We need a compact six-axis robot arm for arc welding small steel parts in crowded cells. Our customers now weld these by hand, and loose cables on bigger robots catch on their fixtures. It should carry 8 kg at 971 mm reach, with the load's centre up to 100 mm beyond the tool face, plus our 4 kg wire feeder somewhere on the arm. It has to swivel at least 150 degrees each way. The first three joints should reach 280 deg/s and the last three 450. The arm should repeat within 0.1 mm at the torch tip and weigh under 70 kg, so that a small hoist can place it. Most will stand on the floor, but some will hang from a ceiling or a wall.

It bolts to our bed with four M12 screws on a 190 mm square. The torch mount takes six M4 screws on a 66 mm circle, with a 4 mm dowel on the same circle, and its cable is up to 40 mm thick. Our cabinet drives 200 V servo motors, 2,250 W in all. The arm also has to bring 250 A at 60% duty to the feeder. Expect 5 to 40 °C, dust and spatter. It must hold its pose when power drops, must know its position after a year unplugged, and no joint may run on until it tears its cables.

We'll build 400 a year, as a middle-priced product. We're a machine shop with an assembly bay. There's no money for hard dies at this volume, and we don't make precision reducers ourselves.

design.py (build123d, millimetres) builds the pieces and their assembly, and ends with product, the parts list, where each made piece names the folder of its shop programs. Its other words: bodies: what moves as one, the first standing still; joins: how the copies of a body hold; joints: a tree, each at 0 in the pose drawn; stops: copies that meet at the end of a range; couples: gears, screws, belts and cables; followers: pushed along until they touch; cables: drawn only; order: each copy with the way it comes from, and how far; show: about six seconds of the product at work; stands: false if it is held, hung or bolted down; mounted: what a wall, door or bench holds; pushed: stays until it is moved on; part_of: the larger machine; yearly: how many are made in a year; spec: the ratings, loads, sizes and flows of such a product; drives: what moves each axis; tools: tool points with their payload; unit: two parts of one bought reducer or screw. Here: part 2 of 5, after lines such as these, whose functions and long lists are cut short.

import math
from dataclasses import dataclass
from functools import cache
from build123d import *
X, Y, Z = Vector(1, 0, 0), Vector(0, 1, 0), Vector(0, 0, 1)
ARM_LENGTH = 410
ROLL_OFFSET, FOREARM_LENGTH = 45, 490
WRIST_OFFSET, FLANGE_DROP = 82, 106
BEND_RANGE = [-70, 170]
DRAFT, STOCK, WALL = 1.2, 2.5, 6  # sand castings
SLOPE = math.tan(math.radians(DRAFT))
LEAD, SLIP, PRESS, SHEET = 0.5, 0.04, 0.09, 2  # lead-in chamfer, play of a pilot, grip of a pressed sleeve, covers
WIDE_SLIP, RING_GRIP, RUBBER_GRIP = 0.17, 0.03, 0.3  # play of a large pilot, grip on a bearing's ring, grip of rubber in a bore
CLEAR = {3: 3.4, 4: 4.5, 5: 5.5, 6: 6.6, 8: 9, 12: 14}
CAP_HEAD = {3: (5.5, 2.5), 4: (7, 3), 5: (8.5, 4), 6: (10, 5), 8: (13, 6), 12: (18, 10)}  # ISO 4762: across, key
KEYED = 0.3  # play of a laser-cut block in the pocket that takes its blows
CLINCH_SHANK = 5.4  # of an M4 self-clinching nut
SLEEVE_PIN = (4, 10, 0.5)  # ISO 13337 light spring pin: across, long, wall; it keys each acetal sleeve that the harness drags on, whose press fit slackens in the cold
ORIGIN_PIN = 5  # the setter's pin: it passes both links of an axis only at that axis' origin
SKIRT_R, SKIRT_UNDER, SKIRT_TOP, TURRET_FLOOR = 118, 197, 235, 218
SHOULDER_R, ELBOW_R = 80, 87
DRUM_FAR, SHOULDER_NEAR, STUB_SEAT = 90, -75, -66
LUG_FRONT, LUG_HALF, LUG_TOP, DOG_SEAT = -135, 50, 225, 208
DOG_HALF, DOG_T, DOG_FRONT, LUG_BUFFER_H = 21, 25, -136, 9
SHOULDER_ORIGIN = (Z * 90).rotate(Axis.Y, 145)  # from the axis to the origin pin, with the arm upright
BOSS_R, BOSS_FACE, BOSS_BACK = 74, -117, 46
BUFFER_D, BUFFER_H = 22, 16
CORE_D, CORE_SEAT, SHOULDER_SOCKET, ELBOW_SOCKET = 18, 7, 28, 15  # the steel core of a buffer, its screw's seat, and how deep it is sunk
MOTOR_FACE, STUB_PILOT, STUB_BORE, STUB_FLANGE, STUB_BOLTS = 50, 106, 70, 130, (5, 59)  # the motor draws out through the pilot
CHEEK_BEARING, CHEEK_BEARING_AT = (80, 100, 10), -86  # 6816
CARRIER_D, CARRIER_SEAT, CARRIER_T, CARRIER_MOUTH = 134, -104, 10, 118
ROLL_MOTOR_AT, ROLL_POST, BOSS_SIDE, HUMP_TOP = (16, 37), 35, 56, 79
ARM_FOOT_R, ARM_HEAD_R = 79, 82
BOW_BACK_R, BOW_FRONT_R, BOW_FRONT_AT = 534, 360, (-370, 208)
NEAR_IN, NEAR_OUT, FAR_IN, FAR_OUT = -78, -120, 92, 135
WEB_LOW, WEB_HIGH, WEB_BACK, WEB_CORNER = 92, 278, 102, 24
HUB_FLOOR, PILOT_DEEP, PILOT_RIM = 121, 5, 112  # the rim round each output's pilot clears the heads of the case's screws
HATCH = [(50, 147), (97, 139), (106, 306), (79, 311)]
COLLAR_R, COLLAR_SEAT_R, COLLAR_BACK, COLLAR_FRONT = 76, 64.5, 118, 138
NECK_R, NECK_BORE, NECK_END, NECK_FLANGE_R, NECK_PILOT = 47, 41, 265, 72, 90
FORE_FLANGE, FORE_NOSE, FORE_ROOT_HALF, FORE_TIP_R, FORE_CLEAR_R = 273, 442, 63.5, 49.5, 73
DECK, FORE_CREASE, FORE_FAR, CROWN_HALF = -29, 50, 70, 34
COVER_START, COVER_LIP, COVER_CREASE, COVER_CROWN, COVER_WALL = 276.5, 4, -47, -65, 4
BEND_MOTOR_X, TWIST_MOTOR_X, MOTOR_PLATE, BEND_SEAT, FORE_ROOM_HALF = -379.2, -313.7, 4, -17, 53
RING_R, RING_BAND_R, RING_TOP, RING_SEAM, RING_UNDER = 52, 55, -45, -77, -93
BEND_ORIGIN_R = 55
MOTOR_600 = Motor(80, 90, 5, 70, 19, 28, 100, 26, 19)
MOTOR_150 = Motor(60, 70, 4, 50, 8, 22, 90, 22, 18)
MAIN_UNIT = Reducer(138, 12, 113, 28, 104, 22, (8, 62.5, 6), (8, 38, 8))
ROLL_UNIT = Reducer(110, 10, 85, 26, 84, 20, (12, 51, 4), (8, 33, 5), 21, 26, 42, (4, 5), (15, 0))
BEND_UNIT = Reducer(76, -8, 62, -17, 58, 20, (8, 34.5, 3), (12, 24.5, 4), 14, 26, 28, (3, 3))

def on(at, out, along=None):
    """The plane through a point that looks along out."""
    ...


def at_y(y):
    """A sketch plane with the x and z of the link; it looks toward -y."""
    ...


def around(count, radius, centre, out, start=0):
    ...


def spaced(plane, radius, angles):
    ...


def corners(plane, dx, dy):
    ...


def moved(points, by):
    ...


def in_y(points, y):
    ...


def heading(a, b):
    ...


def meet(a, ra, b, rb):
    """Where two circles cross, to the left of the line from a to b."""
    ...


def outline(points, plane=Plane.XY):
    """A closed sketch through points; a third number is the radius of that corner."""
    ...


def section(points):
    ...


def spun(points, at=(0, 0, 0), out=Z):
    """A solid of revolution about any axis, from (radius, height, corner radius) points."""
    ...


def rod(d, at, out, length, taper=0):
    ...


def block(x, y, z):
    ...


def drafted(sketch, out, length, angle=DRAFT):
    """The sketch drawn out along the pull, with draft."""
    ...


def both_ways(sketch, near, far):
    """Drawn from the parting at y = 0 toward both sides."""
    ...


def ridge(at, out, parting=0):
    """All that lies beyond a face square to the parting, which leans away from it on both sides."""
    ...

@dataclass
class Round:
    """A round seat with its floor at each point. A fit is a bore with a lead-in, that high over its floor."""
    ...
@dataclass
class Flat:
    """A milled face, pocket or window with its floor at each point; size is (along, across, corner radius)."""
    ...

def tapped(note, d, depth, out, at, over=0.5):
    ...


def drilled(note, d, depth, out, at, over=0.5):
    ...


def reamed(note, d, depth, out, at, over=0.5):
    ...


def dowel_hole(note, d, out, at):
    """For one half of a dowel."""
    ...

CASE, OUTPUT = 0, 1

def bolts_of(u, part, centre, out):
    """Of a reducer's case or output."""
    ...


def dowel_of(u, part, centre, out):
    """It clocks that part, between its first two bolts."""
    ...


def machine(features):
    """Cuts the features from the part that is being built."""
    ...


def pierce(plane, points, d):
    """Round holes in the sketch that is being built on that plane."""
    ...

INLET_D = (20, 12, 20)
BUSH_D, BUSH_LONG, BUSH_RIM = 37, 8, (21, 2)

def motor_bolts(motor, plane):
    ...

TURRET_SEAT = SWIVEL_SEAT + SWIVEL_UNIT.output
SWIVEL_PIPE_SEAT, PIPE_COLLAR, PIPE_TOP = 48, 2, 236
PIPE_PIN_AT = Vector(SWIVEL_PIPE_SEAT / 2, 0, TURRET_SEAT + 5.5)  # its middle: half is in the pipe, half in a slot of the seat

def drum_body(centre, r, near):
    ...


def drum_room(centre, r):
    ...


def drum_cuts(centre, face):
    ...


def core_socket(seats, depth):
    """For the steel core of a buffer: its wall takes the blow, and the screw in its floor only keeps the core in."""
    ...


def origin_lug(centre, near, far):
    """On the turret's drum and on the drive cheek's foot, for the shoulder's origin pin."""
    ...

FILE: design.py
# ================================================================ upper arm
ARM_ENDS = [Vector(0, 0, 0), Vector(0, 0, ARM_LENGTH)]
COVER_SCREWS = [(-42, -58), (-28, 60), (-1.5, 192), (-26, 340), (-48, 465), (71, 426), (120, 198), (70, -11)]
HATCH_SCREWS = [(61, 153), (89, 149), (88, 301)]
STRIP_SCREWS = [(-66, 415), (-53, 428), (-15, 463), (-2, 476)]
WEB_BOLTS = [(8, 114), (80, 114), (14, 256), (80, 256)]
WEB_DOWEL, WEB_PIN = (44, 106), (47, 264)  # a round dowel and a diamond pin
CLAMP, CLAMP_SPAN = on((46, NEAR_IN - WALL, 135), -Y), 40  # it parts the length that the shoulder twists from the elbow's
CLAMP_BOLTS = [CLAMP.from_local_coords((x, 0)) for x in (-CLAMP_SPAN, CLAMP_SPAN)]
ARM_LUG_AT = Vector(86, NEAR_IN - WALL + 0.5, 195)  # the upper arm has no motor to earth it
OUTPUT_FACE = DRUM_FAR + MAIN_UNIT.output
OUTPUT_BOLTS = [bolts_of(MAIN_UNIT, OUTPUT, c + Y * HUB_FLOOR, Y) for c in ARM_ENDS]
OUTPUT_DOWELS = [dowel_of(MAIN_UNIT, OUTPUT, c + Y * OUTPUT_FACE, Y) for c in ARM_ENDS]
ARM_BUFFER = Vector(0, 103, -ARM_FOOT_R - 3)
LANDING_OUT, LANDING = (-X).rotate(Axis.Y, 6), (LUG_BUFFER_H + 3, 36, 5)  # the pads on the web that meet the lug's buffers: wide, long, thick
LANDINGS = [Vector(-7.4, side * (LUG_HALF + LUG_BUFFER_H / 2), 170) for side in (-1, 1)]
ELBOW_ORIGIN = -X * 94  # from the axis to the origin pin, with the forearm square to the arm
FOLD_BUFFER = Vector(21, NEAR_IN - 2, 301)
BOW_CENTRE = meet((0, 0), BOW_BACK_R - ARM_FOOT_R, (0, ARM_LENGTH), BOW_BACK_R - ARM_HEAD_R)
# The outlets for the wire feeder lie in the cable cheek's back wall, where no link passes their plugs
OUTLET_ANGLES, OUTLET_WALL = (8, 4.5, 11.5), 9
OUTLET_OUT, OUTLET_CENTRE = X.rotate(Axis.Y, -OUTLET_ANGLES[0]), Vector(BOW_CENTRE.X, (NEAR_IN - WALL + NEAR_OUT) / 2, BOW_CENTRE.Y)
OUTLETS = [OUTLET_CENTRE + X.rotate(Axis.Y, -a) * (BOW_BACK_R - 1) for a in OUTLET_ANGLES]


def arm_outline(y, inset=0):
    """Two round ends, joined by a bow that is tangent to them behind and hollow in front."""
    foot, head = Vector(0, 0), Vector(0, ARM_LENGTH)
    r1, r2, front = ARM_FOOT_R - inset, ARM_HEAD_R - inset, BOW_FRONT_R + inset
    low, high = foot + (foot - BOW_CENTRE).normalized() * r1, head + (head - BOW_CENTRE).normalized() * r2
    throat, chin = meet(BOW_FRONT_AT, front, foot, r1), meet(head, r2, BOW_FRONT_AT, front)
    with BuildSketch(at_y(y)) as sketch:
        with BuildLine():
            ThreePointArc(low, BOW_CENTRE + X * (BOW_BACK_R - inset), high)
            ThreePointArc(high, head + Y * r2, chin)
            ThreePointArc(chin, Vector(BOW_FRONT_AT) + X * front, throat)
            ThreePointArc(throat, foot - Y * r1, low)
        make_face()
        fillet([sketch.vertices().sort_by_distance(p)[0] for p in (throat, chin)], 6)
    return sketch.sketch


def web_outline(y, inset=0, flare=0):
    """The tube between the cheeks; its ends flare into the drive cheek."""
    low, high = WEB_LOW + inset - flare / 2, WEB_HIGH - inset + flare
    with BuildSketch(at_y(y)) as sketch:
        with Locations((-40, low)):
            Rectangle(WEB_BACK + 40 - inset, high - low, align=Align.MIN)
        with Locations(BOW_FRONT_AT):
            Circle(BOW_FRONT_R + 1 + inset, mode=Mode.SUBTRACT)
        fillet(sketch.vertices(), max(WEB_CORNER - inset, 10))
    return sketch.sketch


def tray(floor, out, depth):
    """The hollow of a cheek, which widens toward its cover, with a lug for each of the cover's screws."""
    rim = arm_outline(0, -4).moved(Rot(-90, 0, 0)).wire()
    with BuildPart() as hollow:
        add(drafted(arm_outline(floor + out.Y * depth, WALL - 0.5), -out, depth, 2))
        for p in COVER_SCREWS:
            root = rim.closest_points(Vertex(*p, 0))[0]
            with BuildSketch(at_y(floor - out.Y), mode=Mode.PRIVATE) as lug:
                with Locations(root):
                    SlotCenterToCenter(2 * (root - Vector(p)).length, 16, rotation=heading(root, Vector(p)))
            add(drafted(lug.sketch, out, depth + 2, 2), mode=Mode.SUBTRACT)
    return hollow.part


@cache
def drive_cheek_body():
    parting = FAR_IN
    with BuildPart() as body:
        add(drafted(arm_outline(parting, -0.8), Y, FAR_OUT + STOCK - parting))
        add(tray(FAR_IN + WALL, Y, FAR_OUT + 4 - FAR_IN - WALL), mode=Mode.SUBTRACT)
        for c in ARM_ENDS:  # a hub, and the fillet that joins it to the back wall
            for d, x, z in ((2 * ARM_FOOT_R - 1, 0, 0), (36, ARM_FOOT_R - 13, 5)):
                add(rod(d, c + Vector(x, FAR_IN + 2, z), Y, HUB_FLOOR + 1.5 - FAR_IN - 2, DRAFT))
        add(drafted(outline([(-12, ARM_BUFFER.Z - 2, 4), (12, ARM_BUFFER.Z - 2, 4), (12, -74), (-12, -74)], at_y(parting)), Y, 26))
        add(origin_lug(Vector(), parting, parting + 14))
        loft([web_outline(parting - down, down * SLOPE, flare) for down, flare in ((0, 14), (2, 8), (7, 3), (16, 0), (parting - NEAR_IN + STOCK, 0))], ruled=True)
    return body.part


@cache
def drive_cheek_room():
    with BuildPart() as room:
        add(drafted(web_outline(FAR_IN, WALL), -Y, FAR_IN - NEAR_IN - 18))
        add(block((-20, LANDINGS[0].X + 9), (NEAR_IN, FAR_IN + 1), (LANDINGS[0].Z - 24, LANDINGS[0].Z + 24)), mode=Mode.SUBTRACT)  # a band behind the landings
        add(drafted(web_outline(FAR_IN, WALL + 12), Y, 70))
        add(drafted(web_outline(NEAR_IN + 20, 36), -Y, 50))
        r, floor, rim, bore = MAIN_UNIT.flange_d / 2 + 3, OUTPUT_FACE - 2, OUTPUT_FACE - PILOT_DEEP - STOCK, MAIN_UNIT.output_d / 2 - STOCK
        hollow = [(0, FAR_IN - 25), (r - 1, FAR_IN - 25), (r, FAR_IN), (r - 0.8, floor, 2), (PILOT_RIM / 2 + STOCK, floor), (PILOT_RIM / 2 + STOCK - 0.5, rim), (bore + 0.5, rim), (bore, floor), (0, floor)]
        add([spun(hollow, c, Y) for c in ARM_ENDS])
    return room.part


def cheek_face(note, y, out):
    return Flat(note, (300, 660, 30), out, [Vector(20, y, ARM_LENGTH / 2)], 4)


DRIVE_CHEEK_CUTS = [
    cheek_face("cover face", FAR_OUT, Y),
    Round("screw seats", 96, Y, [c + Y * HUB_FLOOR for c in ARM_ENDS], 3),
    drilled("output screws", CLEAR[8], 13, Y, OUTPUT_BOLTS[0] + OUTPUT_BOLTS[1]),
    tapped("plugs, over the motor shafts' screws", 12, 14.5, Y, [c + Y * HUB_FLOOR for c in ARM_ENDS]),
    tapped("cover", 4, 9, Y, in_y(COVER_SCREWS, FAR_OUT)),
    reamed("origin pin", ORIGIN_PIN, 15, Y, [SHOULDER_ORIGIN + Y * (FAR_IN + 14)]),
    Round("pilots' faces", PILOT_RIM + 10, -Y, [c + Y * (OUTPUT_FACE - PILOT_DEEP) for c in ARM_ENDS], 4),
    Round("pilots' rims", MAIN_UNIT.flange_d - 2, -Y, [c + Y * (OUTPUT_FACE - STOCK) for c in ARM_ENDS], PILOT_DEEP, island=PILOT_RIM),
    *[Round(f"{axis} output pilot", MAIN_UNIT.output_d, -Y, [c + Y * OUTPUT_FACE], PILOT_DEEP + 1, PILOT_DEEP) for axis, c in zip(("shoulder's", "elbow's"), ARM_ENDS)],
    reamed("output dowels", MAIN_UNIT.dowels[OUTPUT], HUB_FLOOR + 1 - OUTPUT_FACE, -Y, OUTPUT_DOWELS[0] + OUTPUT_DOWELS[1]),
    cheek_face("web face", NEAR_IN, -Y),
    tapped("cable cheek", 8, 22, -Y, in_y(WEB_BOLTS, NEAR_IN)),
    reamed("dowel", 6, 12, -Y, in_y([WEB_DOWEL], NEAR_IN)),
    dowel_hole("diamond pin", 6, -Y, in_y([WEB_PIN], NEAR_IN)),
    Round("buffer seat", 20, -Z, [ARM_BUFFER], 4),
    tapped("buffer", 5, 14, -Z, [ARM_BUFFER]),
    Flat("landings", (LANDING[0] + KEYED, LANDING[1] + KEYED, 5.5), LANDING_OUT, LANDINGS, 5, Y),
]


def make_drive_cheek():
    with BuildPart() as cheek:
        add(drive_cheek_body())
        add(drive_cheek_room(), mode=Mode.SUBTRACT)
        machine(DRIVE_CHEEK_CUTS)
    return cheek.part


BEARING_END = CHEEK_BEARING_AT - CHEEK_BEARING[2] - 0.5  # the outer ring slides in its H7 bore and finds its own depth, so that it loads no reducer


@cache
def cable_cheek_body():
    parting, floor = NEAR_IN + STOCK, NEAR_IN - WALL
    with BuildPart() as body:
        add(drafted(arm_outline(parting, -0.9), -Y, parting - NEAR_OUT + STOCK))
        add(tray(floor, -Y, floor - NEAR_OUT + 4), mode=Mode.SUBTRACT)
        for c in ARM_ENDS:
            add(rod(CHEEK_BEARING[1] + 16, c + Y * (floor + 1), -Y, floor + 1 - BEARING_END + 3.5, 3))
            add(rod(CHEEK_BEARING[1] - 11, c + Y * (parting + 1), -Y, 40, -2), mode=Mode.SUBTRACT)
        add([rod(24, p, -Y, 6, 10) for p in in_y(WEB_BOLTS, floor + 1)])
        add(rod(32, (FOLD_BUFFER.X, floor + 1, FOLD_BUFFER.Z), -Y, 10, 20))
        for d, p in zip(INLET_D, OUTLETS):  # a boss inside the wall for each outlet's thread
            half = d / 2 + 5
            boss = outline([(-OUTLET_WALL, -half, 1.5), (-2.5, -half), (-2.5, half), (-OUTLET_WALL, half, 1.5)], on((p.X, floor + 1, p.Z), -Y, OUTLET_OUT))
            add(drafted(boss, -Y, floor + 1 - p.Y + half - 1))
        add(drafted(outline([(ELBOW_ORIGIN.X - 7, ARM_LENGTH - 8, 5), (-78, ARM_LENGTH - 10), (-78, ARM_LENGTH + 10), (ELBOW_ORIGIN.X - 7, ARM_LENGTH + 8, 5)], at_y(parting)), -Y, 21))
        pad = on(ARM_ENDS[1] + Y * parting, -Y, Z.rotate(Axis.Y, -34))
        add(drafted(outline([(78, -8), (ARM_HEAD_R + 3.5, -8, 1.5), (ARM_HEAD_R + 3.5, 8, 1.5), (78, 8)], pad), -Y, 35))
    return body.part


CABLE_CHEEK_CUTS = [
    cheek_face("web face", NEAR_IN, Y),
    Round("cable bores", CHEEK_BEARING[1] - 5, Y, [c + Y * (BEARING_END - 5) for c in ARM_ENDS], 25),
    Round("bearing bores", CHEEK_BEARING[1], Y, [c + Y * BEARING_END for c in ARM_ENDS], 20, NEAR_IN - BEARING_END),
    drilled("web screws", CLEAR[8], 13, Y, in_y(WEB_BOLTS, NEAR_IN)),
    reamed("dowels", 6, 8, Y, in_y([WEB_DOWEL, WEB_PIN], NEAR_IN)),
    reamed("origin pin", ORIGIN_PIN, 20, Y, [ARM_ENDS[1] + ELBOW_ORIGIN + Y * NEAR_IN]),
    Round("buffer's socket", BUFFER_D + 0.25, Y, [FOLD_BUFFER], 3),
    tapped("buffer", 6, 15, Y, [FOLD_BUFFER]),
    cheek_face("cover face", NEAR_OUT, -Y),
    Round("screw seats", 16, -Y, in_y(WEB_BOLTS, NEAR_IN - 10), 3),
    tapped("cover", 4, 9, -Y, in_y(COVER_SCREWS, NEAR_OUT)),
    tapped("clamp", 4, 8, -Y, CLAMP_BOLTS),
    Flat("earth lug seat", (14, 26, 6.5), -Y, [ARM_LUG_AT - Z * 5], 2),
    tapped("earth lug", 4, 8, -Y, [ARM_LUG_AT]),
    *[Round("outlet seat", d + 9, OUTLET_OUT, [p], 4) for d, p in zip(INLET_D, OUTLETS)],
    *[tapped("outlet", d, OUTLET_WALL + 4, OUTLET_OUT, [p]) for d, p in zip(INLET_D, OUTLETS)],
]


def make_cable_cheek():
    with BuildPart() as cheek:
        add(cable_cheek_body())
        machine(CABLE_CHEEK_CUTS)
    return cheek.part


NEAR_COVER_T = 2.5
NEAR_COVER, HATCH_SEAT = at_y(NEAR_OUT), at_y(NEAR_OUT - NEAR_COVER_T)
NEAR_COVER_CUTS = [drilled("clinch nuts", CLINCH_SHANK, NEAR_COVER_T + 1, -Y, in_y(HATCH_SCREWS, NEAR_OUT - NEAR_COVER_T))]


def make_cheek_cover():
    with BuildPart() as cover:
        with BuildSketch(NEAR_COVER):
            add(arm_outline(0, 1).moved(Rot(-90, 0, 0)))
            add(outline([(62, 164, 5), (90, 160, 5), (98, 290, 5), (83, 292, 5)]), mode=Mode.SUBTRACT)
            pierce(NEAR_COVER, in_y(COVER_SCREWS + STRIP_SCREWS, NEAR_OUT), CLEAR[4])
        extrude(amount=NEAR_COVER_T)
        machine(NEAR_COVER_CUTS)
    return cover.part


def make_drive_cover():
    with BuildPart() as cover:
        with BuildSketch(at_y(FAR_OUT + SHEET)):
            add(arm_outline(0, 1).moved(Rot(-90, 0, 0)))
            pierce(Plane.XZ, in_y(COVER_SCREWS, 0), CLEAR[4])
        extrude(amount=SHEET)
    return cover.part


def make_hatch():
    with BuildPart() as hatch:
        with BuildSketch(HATCH_SEAT):
            add(outline([(*p, 3) for p in HATCH]))
            pierce(HATCH_SEAT, in_y(HATCH_SCREWS, 0), CLEAR[4])
        extrude(amount=SHEET)
    return hatch.part


STRIP_T = 6
STRIP_CUTS = [tapped("cover", 4, STRIP_T + 2, -Y, in_y(STRIP_SCREWS, NEAR_OUT))]


def make_mounting_strip():
    """Behind the cover: it gives the cover's four spare screws their thread, for a bracket of the user's."""
    with BuildPart() as strip:
        with BuildSketch(at_y(NEAR_OUT + STRIP_T)):
            middle = (Vector(STRIP_SCREWS[0]) + Vector(STRIP_SCREWS[-1])) / 2
            SlotCenterPoint(middle, STRIP_SCREWS[-1], 12)
        extrude(amount=STRIP_T)
        machine(STRIP_CUTS)
    return strip.part


# ---------------------------------------------------------------- shared by shoulder and elbow
STUB_T, STUB_NECK_R, STUB_SHOULDER = 6, 42.5, STUB_SEAT - CHEEK_BEARING_AT
LINER_PIN_AT, LINER_PIN_DEEP = Vector(STUB_BORE / 2, 0, 15), 1.5  # where the pin passes from the stub into the liner, and how far; it ends short of the leads
STUB_JOURNAL = CHEEK_BEARING[0] + 0.01  # k5
STUB_END = STUB_SHOULDER + CHEEK_BEARING[2] + 1
STUB_SPIGOT = (STUB_PILOT - SLIP) / 2  # turned to suit the gauged pilot, so that the bearing runs within 0.02 of the reducer's axis
STUB = [(STUB_BORE / 2 + 14, -4), (STUB_SPIGOT, -4, LEAD), (STUB_SPIGOT, 0), (STUB_FLANGE / 2, 0, LEAD), (STUB_FLANGE / 2, STUB_T, LEAD),
        (46.5, STUB_T), (STUB_NECK_R, STUB_T + 4), (STUB_NECK_R, STUB_SHOULDER, LEAD), (STUB_JOURNAL / 2, STUB_SHOULDER), (STUB_JOURNAL / 2, STUB_END, LEAD), (STUB_BORE / 2, STUB_END, 2), (STUB_BORE / 2, 10)]
STUB_CUTS = [
    drilled("screws", CLEAR[5], STUB_T + 1, Z, around(*STUB_BOLTS, Z * STUB_T, Z, 90)),
    drilled("liner's pin", SLEEVE_PIN[0], STUB_NECK_R - STUB_BORE / 2 + 2, X, [Vector(STUB_NECK_R, 0, LINER_PIN_AT.Z)]),
]


def make_cheek_stub():
    with BuildPart() as stub:
        revolve(section(STUB), Axis.Z)
        machine(STUB_CUTS)
    return stub.part


# Acetal liners keep the leads off the stubs: the shoulder's has a bell mouth inside, and the elbow's holds a bush.
LINER_R, ELBOW_BUSH_D, ELBOW_BUSH_AT = (STUB_BORE + PRESS) / 2, 64, 1.5
SHOULDER_LINER = [(LINER_R, STUB_END + 4.5, LEAD), (LINER_R, 10), (LINER_R + 8, 2), (LINER_R + 8, 0), (LINER_R + 6, 0), (33.6, 7.8), (33, 10.5), (33, STUB_END + 4.5, 1)]
ELBOW_LINER = [(LINER_R, 0, LEAD), (LINER_R, STUB_END), (LINER_R + 3, STUB_END), (LINER_R + 3, STUB_END + 4.5, 1), (ELBOW_BUSH_D / 2, STUB_END + 4.5, 2), (ELBOW_BUSH_D / 2, ELBOW_BUSH_AT),
               (ELBOW_BUSH_D / 2 - 1.5, ELBOW_BUSH_AT), (ELBOW_BUSH_D / 2 - 1.5, 0, LEAD)]
LINER_CUTS = [drilled("pin", SLEEVE_PIN[0], 5, X, [LINER_PIN_AT])]


def make_shoulder_liner():
    with BuildPart() as liner:
        revolve(section(SHOULDER_LINER), Axis.Z)
        machine(LINER_CUTS)
    return liner.part


def make_elbow_liner():
    with BuildPart() as liner:
        revolve(section(ELBOW_LINER), Axis.Z)
        machine(LINER_CUTS)
    return liner.part


def buffer_core(depth):
    """It stands that deep in its socket, and wears a urethane sleeve."""
    r, sunk = (CORE_D - 2 * SLIP) / 2, CAP_HEAD[6][0] / 2 + 0.3
    return [(CLEAR[6] / 2, -depth), (r, -depth, LEAD), (r, BUFFER_H, LEAD), (sunk, BUFFER_H), (sunk, CORE_SEAT), (CLEAR[6] / 2, CORE_SEAT)]


# Peak torque and the arm's weight press with 10.7 kN on the shoulder's core and 5.8 kN on the elbow's: 130 and 165 MPa at the sockets' mouths, which bear 260.
SHOULDER_CORE, ELBOW_CORE = buffer_core(SHOULDER_SOCKET), buffer_core(ELBOW_SOCKET)


def make_shoulder_buffer_core():
    with BuildPart() as core:
        revolve(section(SHOULDER_CORE), Axis.Z)
    return core.part


def make_elbow_buffer_core():
    with BuildPart() as core:
        revolve(section(ELBOW_CORE), Axis.Z)
    return core.part


ADAPTER_T, ADAPTER_PILOT = DRUM_FAR - MAIN_UNIT.body - MOTOR_FACE, 88
ADAPTER_BOLTS = around(4, 50, (0, 0, 0), Z)
ADAPTER = [(MOTOR_600.pilot / 2, 0, LEAD), (56, 0, LEAD), (56, ADAPTER_T, LEAD), ((ADAPTER_PILOT - SLIP) / 2, ADAPTER_T), ((ADAPTER_PILOT - SLIP) / 2, ADAPTER_T + 2.5, LEAD),
           (20, ADAPTER_T + 2.5, LEAD), (20, 4), (MOTOR_600.pilot / 2, 4)]
ADAPTER_CUTS = [drilled("reducer screws", CLEAR[5], ADAPTER_T + 1, -Z, ADAPTER_BOLTS), tapped("motor", MOTOR_600.screw, 8.5, -Z, motor_bolts(MOTOR_600, Plane.XY))]


def make_motor_adapter():
    with BuildPart() as adapter:
        revolve(section(ADAPTER), Axis.Z)
        machine(ADAPTER_CUTS)
    return adapter.part


# ================================================================ elbow
ROLL_CENTRE = Z * ROLL_OFFSET
CARRIER_CIRCLE, CARRIER_START = 62.8, 37
CARRIER_BOLTS = around(8, CARRIER_CIRCLE, ROLL_CENTRE + X * CARRIER_SEAT, -X, CARRIER_START)
ELBOW_BUFFERS = [Vector(-93, -75, 73), Vector(-99, -60, -34)]
TAB_SEAT = on((-107, -BOSS_R + 1, 38), -Y)
TAB_BOLTS = [TAB_SEAT.from_local_coords((0, z)) for z in (-5, 5)]
STOP_LUG_FACE = -108
STOP_PIN_AT, STOP_SCREW_AT = Vector(STOP_LUG_FACE, 20, -37), Vector(STOP_LUG_FACE, 0, -37)
CARRIER_DOWEL = around(1, CARRIER_CIRCLE, ROLL_CENTRE + X * CARRIER_SEAT, -X, CARRIER_START + 22.5)
ORIGIN_LUG_FACE, ROLL_ORIGIN = NEAR_IN + 1.5, Y * 71.5  # from the roll's axis to its origin pin
REAR_OUT = X.rotate(Axis.Y, -20)
REAR = on(REAR_OUT * (ELBOW_R + 1.5) + Vector(0, 10, 0) + REAR_OUT.cross(Y) * 55, REAR_OUT, Y)  # the lid over the roll motor's sockets
REAR_LID, REAR_BOLTS = (90, 70), corners(REAR, 40, 29)
FEEDER_PAD = Plane((-72, 22, ROLL_OFFSET + HUMP_TOP + 5.5))  # the wire feeder's seat
FEEDER_BOLTS = corners(FEEDER_PAD, 20, 12)


def boss_section(x, inset):
    """Round about the roll axis, filled out above and on the far side, where the roll motor lies."""
    r, top, side = BOSS_R - inset, BOSS_R + 2 - inset, BOSS_SIDE - inset
    near, far = (-r * math.sin(math.radians(13)), r * math.cos(math.radians(13))), (side, math.sqrt(r**2 - side**2))
    with BuildSketch(on(ROLL_CENTRE + X * x, X, Y)) as sketch:
        with BuildLine():
            Polyline(near, (0, top), (side, top - 1.5), far)
            ThreePointArc(far, (0, -r), near)
        make_face()
        fillet(sketch.vertices().sort_by_distance((side, top, 0))[0], 18 - inset)
    return sketch.sketch


def motor_hump(inset):
    """The roof is raised over the roll motor and its plate, which keep 3 mm from it at the end of their slots."""
    top, side, foot = HUMP_TOP - inset, BOSS_SIDE - inset, (Y * (BOSS_R - 1 - inset)).rotate(Axis.X, 124)
    across = outline([(foot.Y, foot.Z), (-13, top - 0.5, 20), (0, top), (side, top - 1.5, 16 - inset), (side, 45)], on(ROLL_CENTRE + X * CARRIER_SEAT, X, Y))
    front, back = CARRIER_SEAT + 10 * bool(inset), -6 - inset / 2
    along = [(front, 40), (front, BOSS_R - inset), (front + 12, top + 1), (back, top + 1), (back + 30, top - 14), (back + 30, 40)]
    return Solid.extrude(across.face(), X * (back + 30 - CARRIER_SEAT)) & Solid.extrude(outline(along, at_y(-BOSS_R)).face(), Y * 2 * BOSS_R).moved(Pos(ROLL_CENTRE))


def rear_section(out, up, down):
    """Under the rear lid, seen along the elbow's axis: its face stands that far out, and that far past the lid's ends."""
    top, foot = (REAR.from_local_coords((0, z, out)) for z in (REAR_LID[1] / 2 + up, -REAR_LID[1] / 2 - down))
    return outline([(top.X, top.Z), (foot.X, foot.Z), (foot.X - 26, foot.Z - 10), (top.X - 26, top.Z - 10)], Plane.XZ)


@cache
def elbow_body():
    with BuildPart() as body:
        extrude(boss_section(BOSS_BACK + 4, 0), BOSS_BACK + 4 - CARRIER_SEAT, dir=-X)
        add(motor_hump(0))
        add(ridge(X * (BOSS_BACK + 0.5), X), mode=Mode.SUBTRACT)
        add(rod(2 * BOSS_R - 0.6, ROLL_CENTRE + X * (CARRIER_SEAT + 1), -X, CARRIER_SEAT - BOSS_FACE + 6))
        add(ridge(X * (BOSS_FACE - 3.5), -X), mode=Mode.SUBTRACT)
        add(drum_body(Vector(), ELBOW_R, STUB_SEAT))
        add(both_ways(outline([(STOP_LUG_FACE - 2.5, 0), (STOP_LUG_FACE - 2.5, -47, 5), (-73, -47, 10), (-62, -58), (-60, 0)], Plane.XZ), 1.5 - ELBOW_BUFFERS[1].Y, 30))
        upper, lower = ELBOW_BUFFERS
        add([rod(BUFFER_D + 11, upper + Y * 21, -Y, 22.5, 3), rod(BUFFER_D + 8, (lower.X, 0, lower.Z), -Y, 1.5 - lower.Y, DRAFT)])
        lug = [(ELBOW_ORIGIN.X - 8, -8, 5), (-80, -8), (-80, 8), (ELBOW_ORIGIN.X - 8, 8, 5)]
        add(drafted(outline(lug, at_y(-48)), -Y, 1.5 - 48 - ORIGIN_LUG_FACE))
        pad = [(BOSS_FACE - 1.5, ROLL_OFFSET - 8, 2), (CARRIER_SEAT + 4, ROLL_OFFSET - 8, 4), (CARRIER_SEAT + 4, ROLL_OFFSET + 8, 4), (BOSS_FACE - 1.5, ROLL_OFFSET + 8, 2)]
        add(drafted(outline(pad, at_y(BOSS_R - 4)), Y, 8))
        add(both_ways(rear_section(2, 4, 1), REAR_LID[0] / 2 + 2 - REAR.origin.Y, REAR_LID[0] / 2 + REAR.origin.Y))
        x, top = FEEDER_PAD.origin.X, FEEDER_PAD.origin.Z + 2
        add(both_ways(outline([(x - 28, top - 19), (x + 28, top - 19), (x + 27, top, 2), (x - 27, top, 2)], Plane.XZ), 3, FEEDER_PAD.origin.Y + 19))
    return body.part

@cache
def elbow_room():
    with BuildPart() as room:
        extrude(boss_section(BOSS_BACK - 8, WALL), BOSS_BACK - 8 - CARRIER_SEAT - 10, dir=-X)
        add(motor_hump(WALL))
        add(block((-200, 200), (-100, STUB_SEAT + 9), (-100, 200)), mode=Mode.SUBTRACT)
        add(spun([(0, -CARRIER_SEAT - 12), (CARRIER_MOUTH / 2 - 2, -CARRIER_SEAT - 12), (CARRIER_MOUTH / 2 - 2, -CARRIER_SEAT + STOCK),
                  (CARRIER_D / 2 - STOCK, -CARRIER_SEAT + STOCK + 1), (CARRIER_D / 2 - STOCK, 145), (0, 155)], ROLL_CENTRE, -X))
        add(drum_room(Vector(), ELBOW_R))
        add(rod(CORE_D + 8, ELBOW_BUFFERS[0], Y, ELBOW_SOCKET + 9, 5), mode=Mode.SUBTRACT)
        extrude(rear_section(-7, -6, -5).moved(Pos(0, REAR.origin.Y, 0)), REAR_LID[0] / 2 - 10, both=True)
    return room.part


ELBOW_CUTS = [
    *drum_cuts(Vector(), 2 * ELBOW_R + 2),
    Round("buffer seats", BUFFER_D + 10, -Y, ELBOW_BUFFERS, 4),
    *core_socket(ELBOW_BUFFERS, ELBOW_SOCKET),
    Round("origin lug", 26, -Y, [ELBOW_ORIGIN + Y * ORIGIN_LUG_FACE], 3),
    reamed("elbow's origin pin", ORIGIN_PIN, 10, -Y, [ELBOW_ORIGIN + Y * ORIGIN_LUG_FACE]),
    Flat("tab seat", (36, 30, 7.5), -Y, [TAB_SEAT.origin - X * 4], 3),
    tapped("tab", 3, 9, -Y, TAB_BOLTS),
    Round("collar face", 2 * BOSS_R + 20, -X, [ROLL_CENTRE + X * BOSS_FACE], 5),
    Round("carrier bore", CARRIER_D, -X, [ROLL_CENTRE + X * CARRIER_SEAT], CARRIER_SEAT - BOSS_FACE + 1, CARRIER_SEAT - BOSS_FACE),
    Round("mouth", CARRIER_MOUTH, -X, [ROLL_CENTRE + X * (CARRIER_SEAT + 13)], 14),
    tapped("carrier", 4, 12, -X, CARRIER_BOLTS),
    dowel_hole("carrier dowel", 4, -X, CARRIER_DOWEL),
    reamed("roll's origin pin", ORIGIN_PIN, 7, -X, [ROLL_CENTRE + ROLL_ORIGIN + X * BOSS_FACE]),
    Flat("stop seat", (46, 20, 6.5), -X, [(STOP_PIN_AT + STOP_SCREW_AT) / 2 - Z * 2.5 + Y * 3], 7),
    tapped("roll stop", 6, 12, -X, [STOP_PIN_AT, STOP_SCREW_AT]),
    Flat("rear seat", (REAR_LID[0] + 30, REAR_LID[1] + 30, 10), REAR_OUT, [REAR.origin], 4, Y),
    Flat("rear window", (REAR_LID[0] - 22, REAR_LID[1] - 18, 8), REAR_OUT, [REAR.offset(-8).origin], 9, Y),
    tapped("rear lid", 4, 7.5, REAR_OUT, REAR_BOLTS),
    Flat("feeder seat", (80, 70, 10), Z, [FEEDER_PAD.origin], 4),
    tapped("feeder", 5, 7, Z, FEEDER_BOLTS),
]


def make_elbow_housing():
    with BuildPart() as elbow:
        add(elbow_body())
        add(elbow_room(), mode=Mode.SUBTRACT)
        machine(ELBOW_CUTS)
    return elbow.part


def make_elbow_lid():
    """Behind it a hand reaches the roll motor's plugs, and a driver the screws that tension its belt."""
    with BuildPart() as lid:
        with BuildSketch(REAR):
            RectangleRounded(*REAR_LID, 6)
            pierce(REAR, REAR_BOLTS, CLEAR[4])
        extrude(amount=SHEET)
    return lid.part


def make_roll_tab():
    with BuildPart() as tab:
        with BuildSketch(TAB_SEAT):
            RectangleRounded(19, 22, 3)
            pierce(TAB_SEAT, TAB_BOLTS, CLEAR[3])
        extrude(amount=SHEET)
    return tab.part


STOP_PIN = [(0, -9), (3, -9, LEAD), (3, -2.5), (2.3, -2.5), (2.3, 0), (5.5, 0), (5.5, 22, 1), (0, 22)]
STOP_PIN_CUTS = [drilled("tommy hole", 3, 12, X, [Vector(5.5, 0, 18)])]


def make_roll_stop_pin():
    with BuildPart() as pin:
        revolve(section(STOP_PIN), Axis.Z)
        machine(STOP_PIN_CUTS)
    return pin.part


# The roll drive is built on its carrier, in the frame of the roll axis
CARRIER = on(X * CARRIER_SEAT, -X)
ROLL_SEAT = CARRIER.offset(CARRIER_T)
ROLL_PLATE = CARRIER.offset(-ROLL_POST - MOTOR_PLATE)
ROLL_MOTOR = on(ROLL_PLATE.origin + Vector(0, *ROLL_MOTOR_AT), -X, Y)
ROLL_POSTS = spaced(on(X * CARRIER_SEAT, X), 48, (0, 120, 150))
ROLL_BOLTS = bolts_of(ROLL_UNIT, CASE, ROLL_SEAT.origin, -X)
ROLL_DOWEL = dowel_of(ROLL_UNIT, CASE, ROLL_SEAT.origin, -X)
CARRIER_RIM, CARRIER_WALL = 5.5, (56, 59, 14.6)  # the rim sinks the screws' heads; the wall keeps the roll dog in the neck: its radii and its height
CARRIER_DISC = [(ROLL_UNIT.body_d / 2, 0, LEAD), ((CARRIER_D - WIDE_SLIP) / 2, 0, 1), ((CARRIER_D - WIDE_SLIP) / 2, CARRIER_RIM, LEAD), (CARRIER_WALL[1], CARRIER_RIM), (*CARRIER_WALL[1:], LEAD),
                (*CARRIER_WALL[::2], LEAD), (CARRIER_WALL[0], CARRIER_T), (ROLL_UNIT.body_d / 2, CARRIER_T, LEAD)]
CARRIER_CUTS = [
    drilled("housing screws", CLEAR[4], CARRIER_RIM + 1, -Z, [CARRIER.to_local_coords(p - ROLL_CENTRE) for p in CARRIER_BOLTS]),
    reamed("housing dowel", 4, CARRIER_RIM + 1, -Z, [CARRIER.to_local_coords(p - ROLL_CENTRE) for p in CARRIER_DOWEL]),
    tapped("reducer", 4, CARRIER_T + 2, -Z, [CARRIER.to_local_coords(p) - Z * CARRIER_T for p in ROLL_BOLTS]),
    reamed("reducer dowel", ROLL_UNIT.dowels[CASE], CARRIER_T + 1, -Z, [CARRIER.to_local_coords(p) - Z * CARRIER_T for p in ROLL_DOWEL]),
    tapped("posts", 4, CARRIER_T + 2, -Z, [CARRIER.to_local_coords(p) for p in ROLL_POSTS]),
]


def make_roll_carrier():
    """Reducer, motor and belt are tensioned on it at the bench, and go into the elbow as one."""
    with BuildPart() as carrier:
        revolve(section(CARRIER_DISC), Axis.Z)
        machine(CARRIER_CUTS)
    return carrier.part


ROLL_PLATE_CUTS = [tapped("motor", MOTOR_150.screw, MOTOR_PLATE + 2, -X, motor_bolts(MOTOR_150, ROLL_MOTOR.offset(MOTOR_PLATE)))]


def make_roll_motor_plate():
    face = on(ROLL_PLATE.offset(MOTOR_PLATE).origin, X, Y)
    with BuildPart() as plate:
        with BuildSketch(face):
            add(outline([(-51, 19, 6), (-14, 6, 6), (34, 6, 4), (40, -8, 5), (55, -8, 6), (55, 7, 6), (46, 24), (46, 67, 8), (-14, 67, 8), (-30, 47, 6)]))
            Circle(9.5, mode=Mode.SUBTRACT)
            with Locations(ROLL_MOTOR_AT):
                Circle(MOTOR_150.pilot / 2 + 0.1, mode=Mode.SUBTRACT)
            with Locations(*[(p.Y, p.Z) for p in ROLL_POSTS]):
                SlotCenterToCenter(3, CLEAR[4], rotation=math.degrees(math.atan2(*ROLL_MOTOR_AT[::-1])), mode=Mode.SUBTRACT)
        extrude(amount=MOTOR_PLATE)
        machine(ROLL_PLATE_CUTS)
    return plate.part


# ================================================================ neck: along z, from the elbow's axis
NECK = on((0, 0, 0), -X)
NECK_SEAT = CARRIER_T - CARRIER_SEAT + ROLL_UNIT.output
NECK_WALL, NECK_PIPE_SEAT, NECK_BUSH_D, NECK_BUSH_AT = NECK_SEAT + 8, 36, 85, NECK_END - 4  # the forearm's spigot shuts that bush in
NECK_BOLTS = bolts_of(ROLL_UNIT, OUTPUT, Z * NECK_WALL, Z)
NECK_DOWEL = dowel_of(ROLL_UNIT, OUTPUT, Z * NECK_SEAT, Z)
FLANGE_ANGLES, FLANGE_CIRCLE_R = (-16.5, 16.5, 163.5, 196.5), 67  # from the top
FLANGE_BOLTS = [p.rotate(Axis.X, a) for p in [Vector(-FORE_FLANGE, 0, FLANGE_CIRCLE_R)] for a in FLANGE_ANGLES]
COLLAR_SCREWS = [Vector(-COLLAR_FRONT, 0, 69).rotate(Axis.X, a) for a in FLANGE_ANGLES]
RIM_SCREW_OUT = (-Y).rotate(Axis.X, 27)
RIM_SCREW = -X * (NECK_END - 5) + RIM_SCREW_OUT * (NECK_FLANGE_R - 0.5)
FLANGE_DOWEL = [Vector(-NECK_END, 0, FLANGE_CIRCLE_R)]
# The roll turns more than once round, so its dog is a loose ring: the stop pin pushes its tongue along a gap in the collar, to the gap's end
DOG_ROOM, DOG_FLOOR, ROLL_DOG_T, TONGUE, ROLL_STOP = 65.5, COLLAR_BACK + 4, 3, (10, 88), 193  # the tongue's width and reach; the roll's angle at the stop
PIN_FROM_AXIS = NECK.to_local_coords(STOP_PIN_AT - ROLL_CENTRE - X * STOP_PIN_AT.X)
GAP_WAY = -PIN_FROM_AXIS.normalized()
LOST_MOTION = ROLL_STOP - 180 + math.degrees(math.asin((TONGUE[0] / 2 + STOP_PIN[5][0]) / PIN_FROM_AXIS.length))  # to each side of the gap's middle
GAP_HALF = COLLAR_R * math.sin(math.radians(LOST_MOTION) + math.asin(TONGUE[0] / 2 / COLLAR_R))
DOG_RANGE = [round(-2 * LOST_MOTION, 1), 0]
# What the lathe leaves of the casting: from the collar's rim inward, and from the front flange's rim inward
NECK_REAR = [(COLLAR_R, COLLAR_FRONT + 3), (COLLAR_R, COLLAR_BACK, LEAD), (DOG_ROOM, COLLAR_BACK, LEAD), (DOG_ROOM, DOG_FLOOR), (CARRIER_WALL[0], DOG_FLOOR), (CARRIER_WALL[0], NECK_SEAT - 3),
             (ROLL_UNIT.output_d / 2, NECK_SEAT - 3, LEAD), (ROLL_UNIT.output_d / 2, NECK_SEAT), (NECK_PIPE_SEAT / 2 + PIPE_COLLAR + 0.5, NECK_SEAT),
             (NECK_PIPE_SEAT / 2 + PIPE_COLLAR + 0.5, NECK_SEAT + PIPE_COLLAR + 0.5), (NECK_PIPE_SEAT / 2, NECK_SEAT + PIPE_COLLAR + 0.5, LEAD), (NECK_PIPE_SEAT / 2, NECK_WALL + 4)]
NECK_FRONT = [(NECK_FLANGE_R, NECK_END - 13), (NECK_FLANGE_R, NECK_END, LEAD), (NECK_PILOT / 2, NECK_END, LEAD), (NECK_PILOT / 2, NECK_BUSH_AT), (NECK_BUSH_D / 2, NECK_BUSH_AT, LEAD),
              (NECK_BUSH_D / 2, NECK_BUSH_AT - BUSH_LONG), (NECK_BORE - 1, NECK_BUSH_AT - BUSH_LONG)]


@cache
def neck_body():
    with BuildPart() as body:
        revolve(outline([(0, COLLAR_BACK - 5), (COLLAR_R + 2, COLLAR_BACK - 5), (COLLAR_R + 2, COLLAR_FRONT + 1.2), (NECK_R, COLLAR_FRONT + 4.2, 16), (NECK_R, NECK_END - 12, 6),
                         (NECK_FLANGE_R + 2, NECK_END - 9), (NECK_FLANGE_R + 2, NECK_END + 5), (0, NECK_END + 5)], Plane.XZ), Axis.Z)
        add([ridge(Z * (COLLAR_BACK - 3.5), -Z), ridge(Z * (NECK_END + 3.5), Z)], mode=Mode.SUBTRACT)
    return body.part


@cache
def neck_room():
    with BuildPart() as room:
        revolve(outline([(0, COLLAR_BACK - 42), (53, COLLAR_BACK - 35), (53, NECK_SEAT - 6), (15, NECK_SEAT - 4), (15, NECK_WALL + 2), (NECK_BORE - 2, NECK_WALL + 2.5),
                         (NECK_BORE, NECK_WALL + 14, 10), (NECK_BORE, NECK_END + 35), (0, NECK_END + 42)], Plane.XZ), Axis.Z)
    return room.part


def neck_chips(profile, beyond):
    (r0, z0), (r1, z1) = profile[0][:2], profile[-1][:2]
    return [*profile, (0, z1), (0, beyond), (r0 + 5, beyond), (r0 + 5, z0)]


NECK_CUTS = [
    drilled("output screws", CLEAR[5], 12, -Z, moved(NECK_BOLTS, -Z * 8)),
    dowel_hole("output dowel", ROLL_UNIT.dowels[OUTPUT], -Z, NECK_DOWEL),
    Flat("dog's gap", (38, 2 * GAP_HALF, 4.1), -Z, [GAP_WAY * (DOG_ROOM + 2) + Z * DOG_FLOOR], 5, GAP_WAY),
    Flat("index flat, flush with the tab", (20, 44, 6.5), -Z, [Vector(TAB_SEAT.origin.Y - SHEET - 10, 0, COLLAR_FRONT + 1)], COLLAR_FRONT + 2 - COLLAR_BACK),
    reamed("origin pin", ORIGIN_PIN, COLLAR_FRONT + 1 - COLLAR_BACK, -Z, [NECK.to_local_coords(ROLL_ORIGIN - X * COLLAR_BACK)]),
    tapped("collar screws", 4, COLLAR_FRONT - COLLAR_BACK + 2, -Z, [NECK.to_local_coords(p + X * (COLLAR_FRONT - COLLAR_BACK)) for p in COLLAR_SCREWS]),
    Round("screw seats", 10, Z, NECK_BOLTS, 4),
    tapped("forearm", 5, 13, Z, [NECK.to_local_coords(p + X * (FORE_FLANGE - NECK_END)) for p in FLANGE_BOLTS]),
    dowel_hole("forearm dowel", 4, Z, [NECK.to_local_coords(p) for p in FLANGE_DOWEL]),
    Round("screw seat", 6.5, NECK.to_local_coords(RIM_SCREW_OUT), [NECK.to_local_coords(RIM_SCREW)], 2),
    tapped("origin screw", 3, 8, NECK.to_local_coords(RIM_SCREW_OUT), [NECK.to_local_coords(RIM_SCREW)]),
]


def neck_turned():
    with BuildPart() as neck:
        add(neck_body())
        add(neck_room(), mode=Mode.SUBTRACT)
        revolve(section(neck_chips(NECK_REAR, COLLAR_BACK - 10)), Axis.Z, mode=Mode.SUBTRACT)
        revolve(section(neck_chips(NECK_FRONT, NECK_END + 10)), Axis.Z, mode=Mode.SUBTRACT)
        add(rod(200, Z * COLLAR_FRONT, Z, 4) - rod(2 * COLLAR_SEAT_R, Z * COLLAR_FRONT, Z, 4), mode=Mode.SUBTRACT)
    return neck.part


def make_neck():
    with BuildPart() as neck:
        add(neck_turned())
        machine(NECK_CUTS)
    return neck.part


def make_roll_dog():
    with BuildPart() as dog:
        with BuildSketch():
            Circle(DOG_ROOM - 0.15)
            Rectangle(*TONGUE[::-1], align=(Align.MIN, Align.CENTER))
            Circle(CARRIER_WALL[0], mode=Mode.SUBTRACT)
        extrude(amount=ROLL_DOG_T)
    return dog.part


def pipe(seat, head, d, bore, length, rise=0):
    """A cable pipe whose head is pressed into the link that it turns with, and may rise beyond it; the reducer shuts its collar in."""
    r, collar = (seat + PRESS) / 2, seat / 2 + PIPE_COLLAR
    mouth = [(bore / 2, -rise, 1), *[(seat / 2 - 2, -rise, 0.3), (seat / 2 - 2, 0)] * bool(rise)]
    return [*mouth, (r, 0, LEAD), (r, head - PIPE_COLLAR), (collar, head - PIPE_COLLAR), (collar, head, 0.3), (d / 2, head), (d / 2, length, 0.3), (bore / 2, length, 0.6)]


SWIVEL_PIPE = pipe(SWIVEL_PIPE_SEAT, TURRET_FLOOR - TURRET_SEAT - 0.5, 42, BUSH_D, 94, PIPE_TOP - TURRET_FLOOR)
SWIVEL_PIPE_CUTS = [drilled("pin", SLEEVE_PIN[0], 7, X, [Vector(PIPE_PIN_AT.X, 0, TURRET_FLOOR - PIPE_PIN_AT.Z)])]
ROLL_PIPE = pipe(NECK_PIPE_SEAT, 7.5, 20, 17, NECK_WALL - 71)


def make_swivel_pipe():
    with BuildPart() as part:
        revolve(section(SWIVEL_PIPE), Axis.Z)
        machine(SWIVEL_PIPE_CUTS)
    return part.part


def make_roll_pipe():
    with BuildPart() as part:
        revolve(section(ROLL_PIPE), Axis.Z)
    return part.part


# ================================================================ forearm
BEND_CENTRE = -X * FOREARM_LENGTH
FORE_SCREWS = [(-FOREARM_LENGTH - 43.5, 0), (-445, -44), (-445, 44), (-284, -55), (-284, 55)]
BEND_BOLTS = bolts_of(BEND_UNIT, CASE, BEND_CENTRE + Y * BEND_SEAT, Y)
BEND_DOWEL = dowel_of(BEND_UNIT, CASE, BEND_CENTRE + Y * BEND_SEAT, Y)
WRIST_MOTORS = [on((x, DECK, 0), -Y, -Z) for x in (BEND_MOTOR_X, TWIST_MOTOR_X)]
PLATE_BOLTS = [corners(m, 37.5, 9) for m in WRIST_MOTORS]

CROWN, CROWN_LID, CROWN_WINDOW = on((-342.5, FORE_FAR, 0), Y), (124, 68), (100, 56)  # the lid over the wrist motors' sockets
CROWN_BOLTS = corners(CROWN, 56.5, 27)
ROOT_TAPER = 30  # of the core's corners toward the flange
CAST_GAP, MILLED_GAP = 3, 2.5  # from the wrist's cast ring to a cast and to a milled face, at the ends of its travel


def fore_outline(y, root, tip, start):
    """Seen from the side: it narrows from its root to a round tip about the bend axis."""
    run = FOREARM_LENGTH - start
    lean = math.acos(tip / math.hypot(run, root)) + math.atan2(root, run)
    touch = (-FOREARM_LENGTH + tip * math.cos(lean), tip * math.sin(lean))
    with BuildSketch(at_y(y)) as sketch:
        with BuildLine():
            Polyline(touch, (-start, root), (-start, -root), (touch[0], -touch[1]))
            ThreePointArc(touch, (-FOREARM_LENGTH - tip, 0), (touch[0], -touch[1]))
        make_face()
    return sketch.sketch


def motor_box(inset, near, start):
    """The box round both wrist motors; it is hollowed in front, where the wrist swings."""
    root, crown = FORE_ROOT_HALF - inset, CROWN_HALF - inset / 3
    with BuildPart() as box:
        ends = []
        for x in (start, FOREARM_LENGTH):
            half = root - (FORE_ROOT_HALF - FORE_TIP_R + 1.4 * inset) * (x - start) / (FOREARM_LENGTH - start)
            side = [(near, half + 0.3), (FORE_CREASE - inset / 2, half - 1.5, 16 - inset), (FORE_FAR - inset, crown - (root - half) / 2, 16 - inset)]
            ends.append(outline(side + [(y, -z, *r) for y, z, *r in side[::-1]], on((-x, 0, 0), X, Y)))
        loft(ends, ruled=True)
        nose = [(-FORE_NOSE + 2.6 * inset, near - 1), (-FORE_NOSE + 2.6 * inset + 1.5, FORE_CREASE - 6, 24), (-FORE_NOSE + 2 * inset + 22, FORE_FAR + 1), (-600, FORE_FAR + 1), (-600, near - 1)]
        extrude(outline(nose, Plane.XY.offset(-80)), 160, dir=Z, mode=Mode.SUBTRACT)
        add(rod(2 * (FORE_CLEAR_R + inset), BEND_CENTRE + Y * (near - 1), Y, FORE_FAR + 2 - near, -DRAFT), mode=Mode.SUBTRACT)
    return box.part


def ring_relief():
    """Under the forearm's tip, where the wrist's ring comes in at the end of its travel."""
    sections = []
    for y in (-34, -26, -18, -9, 0, 80):
        top = RING_TOP + CAST_GAP + SLOPE * y
        near, far = (math.sqrt(r**2 - min(y, 0) ** 2) - WRIST_OFFSET + SLOPE * max(y, 0) for r in (RING_R, RING_BAND_R + CAST_GAP))
        sections.append(outline([(near, top, 2), (far, RING_SEAM), (far, RING_UNDER - 5), (-70, RING_UNDER - 5), (-70, top)], at_y(y)).wire())
    return Solid.make_loft(sections, ruled=True).moved(Pos(BEND_CENTRE) * Rot(0, BEND_RANGE[0] - 0.5, 0))


def ring_way(out, floor, over):
    """On top of the forearm's tip and of its cover's lip, where the ring comes in at the other end of its travel."""
    length, width = 56, 24
    middle = Vector(RING_R - WRIST_OFFSET + 2 - length / 2, floor, RING_TOP + MILLED_GAP + SLOPE * floor - width / 2)
    return Flat("ring's way", (length, width, 10), out, [BEND_CENTRE + middle.rotate(Axis.Y, BEND_RANGE[1])], over, X.rotate(Axis.Y, BEND_RANGE[1]))


@cache
def forearm_body():
    parting = DECK - STOCK
    with BuildPart() as body:
        add(motor_box(0, parting, FORE_FLANGE - 2))
        loft([fore_outline(parting, FORE_ROOT_HALF, FORE_TIP_R, FORE_FLANGE - 2), fore_outline(STOCK, FORE_ROOT_HALF - 2, FORE_TIP_R - 1, FORE_FLANGE - 2)], ruled=True)
        with BuildSketch(on((-FORE_FLANGE - 4, 0, 0), X, Y), mode=Mode.PRIVATE) as flange:
            Circle(NECK_FLANGE_R + 3)
            add(outline([(parting, NECK_FLANGE_R + 4.5), (10, NECK_FLANGE_R + 2), (10, -NECK_FLANGE_R - 2), (parting, -NECK_FLANGE_R - 4.5)]))
        add(Solid.extrude(flange.sketch.face(), X * (FORE_FLANGE - NECK_END + 12)) - ridge(-X * (FORE_FLANGE + 2), -X, parting))
        with BuildSketch(CROWN.offset(-12), mode=Mode.PRIVATE) as pad:
            RectangleRounded(CROWN_LID[0] + 3, CROWN_LID[1] + 3, 7)
        add(drafted(pad.sketch, Y, 12 + STOCK))
        add([ridge(-X * (NECK_END - 7), X, parting), ring_relief()], mode=Mode.SUBTRACT)
    return body.part


@cache
def forearm_room():
    with BuildPart() as room:
        add(motor_box(5, DECK + 8, FORE_FLANGE + 2))
        add(block((-FOREARM_LENGTH, 0), (DECK, FORE_FAR), (-FORE_ROOM_HALF, FORE_ROOM_HALF)), mode=Mode.INTERSECT)  # a full wall under the screws' pockets
        add(rod(2 * (NECK_FLANGE_R - WALL - 1), -X * FORE_FLANGE, -X, FOREARM_LENGTH - FORE_FLANGE, -ROOT_TAPER), mode=Mode.INTERSECT)  # and under the flange's milled rim
        add([rod(14, p, Y, 16) for p in in_y(FORE_SCREWS, DECK)] + [rod(14, p, -Y, 13) for p in CROWN_BOLTS], mode=Mode.SUBTRACT)
        middle = (BEND_MOTOR_X + TWIST_MOTOR_X) / 2
        window = [(middle + i * 66, j * 32, 5) for i, j in ((1, 1), (-1, 1), (-1, -1), (1, -1))]
        add(drafted(outline(window, at_y(DECK - STOCK)), -Y, 25))
        add(drafted(outline(window, at_y(DECK - STOCK)), Y, 12))
        add(rod(BEND_UNIT.body_d - 2 * STOCK, BEND_CENTRE + Y * (DECK - STOCK), Y, 50, DRAFT))
        add(rod(BEND_UNIT.body_d - 2 * STOCK, BEND_CENTRE + Y * (DECK - STOCK), -Y, 15, DRAFT))
    return room.part


FOREARM_CUTS = [
    Flat("cover face", (300, 190, 10), -Y, [Vector(-FORE_FLANGE - 152.5, DECK, 0)], 4),
    Round("reducer seat", BEND_UNIT.flange_d + 1, -Y, [BEND_CENTRE + Y * BEND_SEAT], DECK * -1 + BEND_SEAT + 1),
    Round("reducer pilot", BEND_UNIT.body_d, -Y, [BEND_CENTRE + Y * (STOCK + 1)], STOCK + 2 - BEND_SEAT, STOCK + 1 - BEND_SEAT),
    ring_way(-Y, STOCK + 1, STOCK + 2 - DECK),
    tapped("reducer", 3, 10, -Y, BEND_BOLTS),
    dowel_hole("reducer dowel", BEND_UNIT.dowels[CASE], -Y, BEND_DOWEL),
    tapped("motor plates", 4, 10, -Y, PLATE_BOLTS[0] + PLATE_BOLTS[1]),
    tapped("cover", 4, 7.5, -Y, in_y(FORE_SCREWS, DECK)),
    Round("hub face", 2 * FORE_CLEAR_R, Y, [BEND_CENTRE - Y * 1.5], 5.5),
    reamed("origin pin", ORIGIN_PIN, 10, Y, [BEND_CENTRE + Vector(BEND_ORIGIN_R, -1.5, 0)]),
    Flat("lid seat", (CROWN_LID[0] + 8, CROWN_LID[1] + 16, 7.5), Y, [CROWN.origin], 4),
    Flat("plug window", (*CROWN_WINDOW, 9.5), Y, [CROWN.offset(-11).origin], 12),
    tapped("lid", 4, 9, Y, CROWN_BOLTS),
    Round("spigot end", 180, X, [-X * (NECK_END - 3)], 6),
    Round("flange face and spigot", 190, X, [-X * NECK_END], 4, island=NECK_PILOT - WIDE_SLIP),
    Round("flange rim", 190, X, [-X * (FORE_FLANGE + 2.5)], 12, island=2 * NECK_FLANGE_R),
    Flat("cable way", (60, 58, 20), X, [Vector(-FORE_FLANGE - 5, 10, 0)], 18),
    drilled("neck screws", CLEAR[5], 10, X, moved(FLANGE_BOLTS, X * (FORE_FLANGE - NECK_END))),
    dowel_hole("neck dowel", 4, X, FLANGE_DOWEL),
    *[Flat("screw pockets", (72, 14, 3.1), up, [Vector(-FORE_FLANGE - 36, p.Y, p.Z) - up * 4.8 for p in FLANGE_BOLTS if p.dot(up) > 0], 16) for up in (Z, -Z)],
]
FOREARM_MARK = [drilled("index hole", 2.5, 4, out, [-X * (NECK_END + FORE_FLANGE) / 2 + out * NECK_FLANGE_R]) for out in [(-Y).rotate(Axis.X, 32)]]


def make_forearm():
    with BuildPart() as forearm:
        add(forearm_body())
        add(forearm_room(), mode=Mode.SUBTRACT)
        machine(FOREARM_CUTS + FOREARM_MARK)
    return forearm.part


def make_forearm_lid():
    """Behind it a hand plugs the wrist motors in, when their belts are set and the forearm is on the neck."""
    with BuildPart() as lid:
        with BuildSketch(CROWN):
            RectangleRounded(*CROWN_LID, 6)
            pierce(CROWN, CROWN_BOLTS, CLEAR[4])
        extrude(amount=SHEET)
    return lid.part


def cover_dish(inset):
    """Upright walls, a broad facet and a flat crown, drawn in round each screw."""
    start, rim = COVER_START + 1.1 * inset, DECK + 2 if inset else DECK - 1
    levels = ((rim, FORE_ROOT_HALF - 2.5, FORE_TIP_R - 2.5), (COVER_CREASE + inset / 3, FORE_ROOT_HALF - 4.5, FORE_TIP_R - 4.5))
    with BuildPart() as dish:
        sketches = [fore_outline(y, root - inset, tip - inset, start + k) for k, (y, root, tip) in enumerate(levels)]
        loft([*sketches, fore_outline(COVER_CROWN + inset, CROWN_HALF + 1 - inset / 3, CROWN_HALF - 3 - inset / 3, start + 5)], ruled=True)
        fillet([e for e in dish.edges() if e.bounding_box().size.Y < 0.01 and e.center().Y < DECK - COVER_LIP and e.center().X < -start - 8], 14 - inset)
        for x, z in FORE_SCREWS:
            inward, flank = (Vector(0, 0, -z).normalized(), math.radians(52)) if z else (X, math.radians(35))
            apex, wide = (4.5 + inset) / math.sin(flank), 36 * math.tan(flank)
            notch = outline([(apex, 0, 4.5 + inset), (apex - 36, wide), (apex - 36, -wide)], on((x, DECK + 3, z), -Y, inward))
            add(drafted(notch, -Y, 45, -4), mode=Mode.SUBTRACT)
    return dish.part


@cache
def forearm_cover_body():
    with BuildPart() as body:
        add(drafted(fore_outline(DECK + 2, FORE_ROOT_HALF - 0.2, FORE_TIP_R, COVER_START - 0.5), -Y, COVER_LIP + 2, 3))
        add(cover_dish(0))
    return body.part


@cache
def forearm_cover_room():
    with BuildPart() as room:
        add(cover_dish(COVER_WALL))
        add(drafted(fore_outline(DECK + 2, 34, 26, COVER_START + 20), Y, 20))
    return room.part


FOREARM_COVER_CUTS = [
    Flat("joint face", (330, 190, 30), Y, [Vector(-407, DECK, 0)], 4),
    ring_way(Y, DECK - COVER_LIP - 0.5, COVER_LIP + 1.5),
    drilled("screws", CLEAR[4], COVER_LIP + 1, Y, in_y(FORE_SCREWS, DECK)),
]
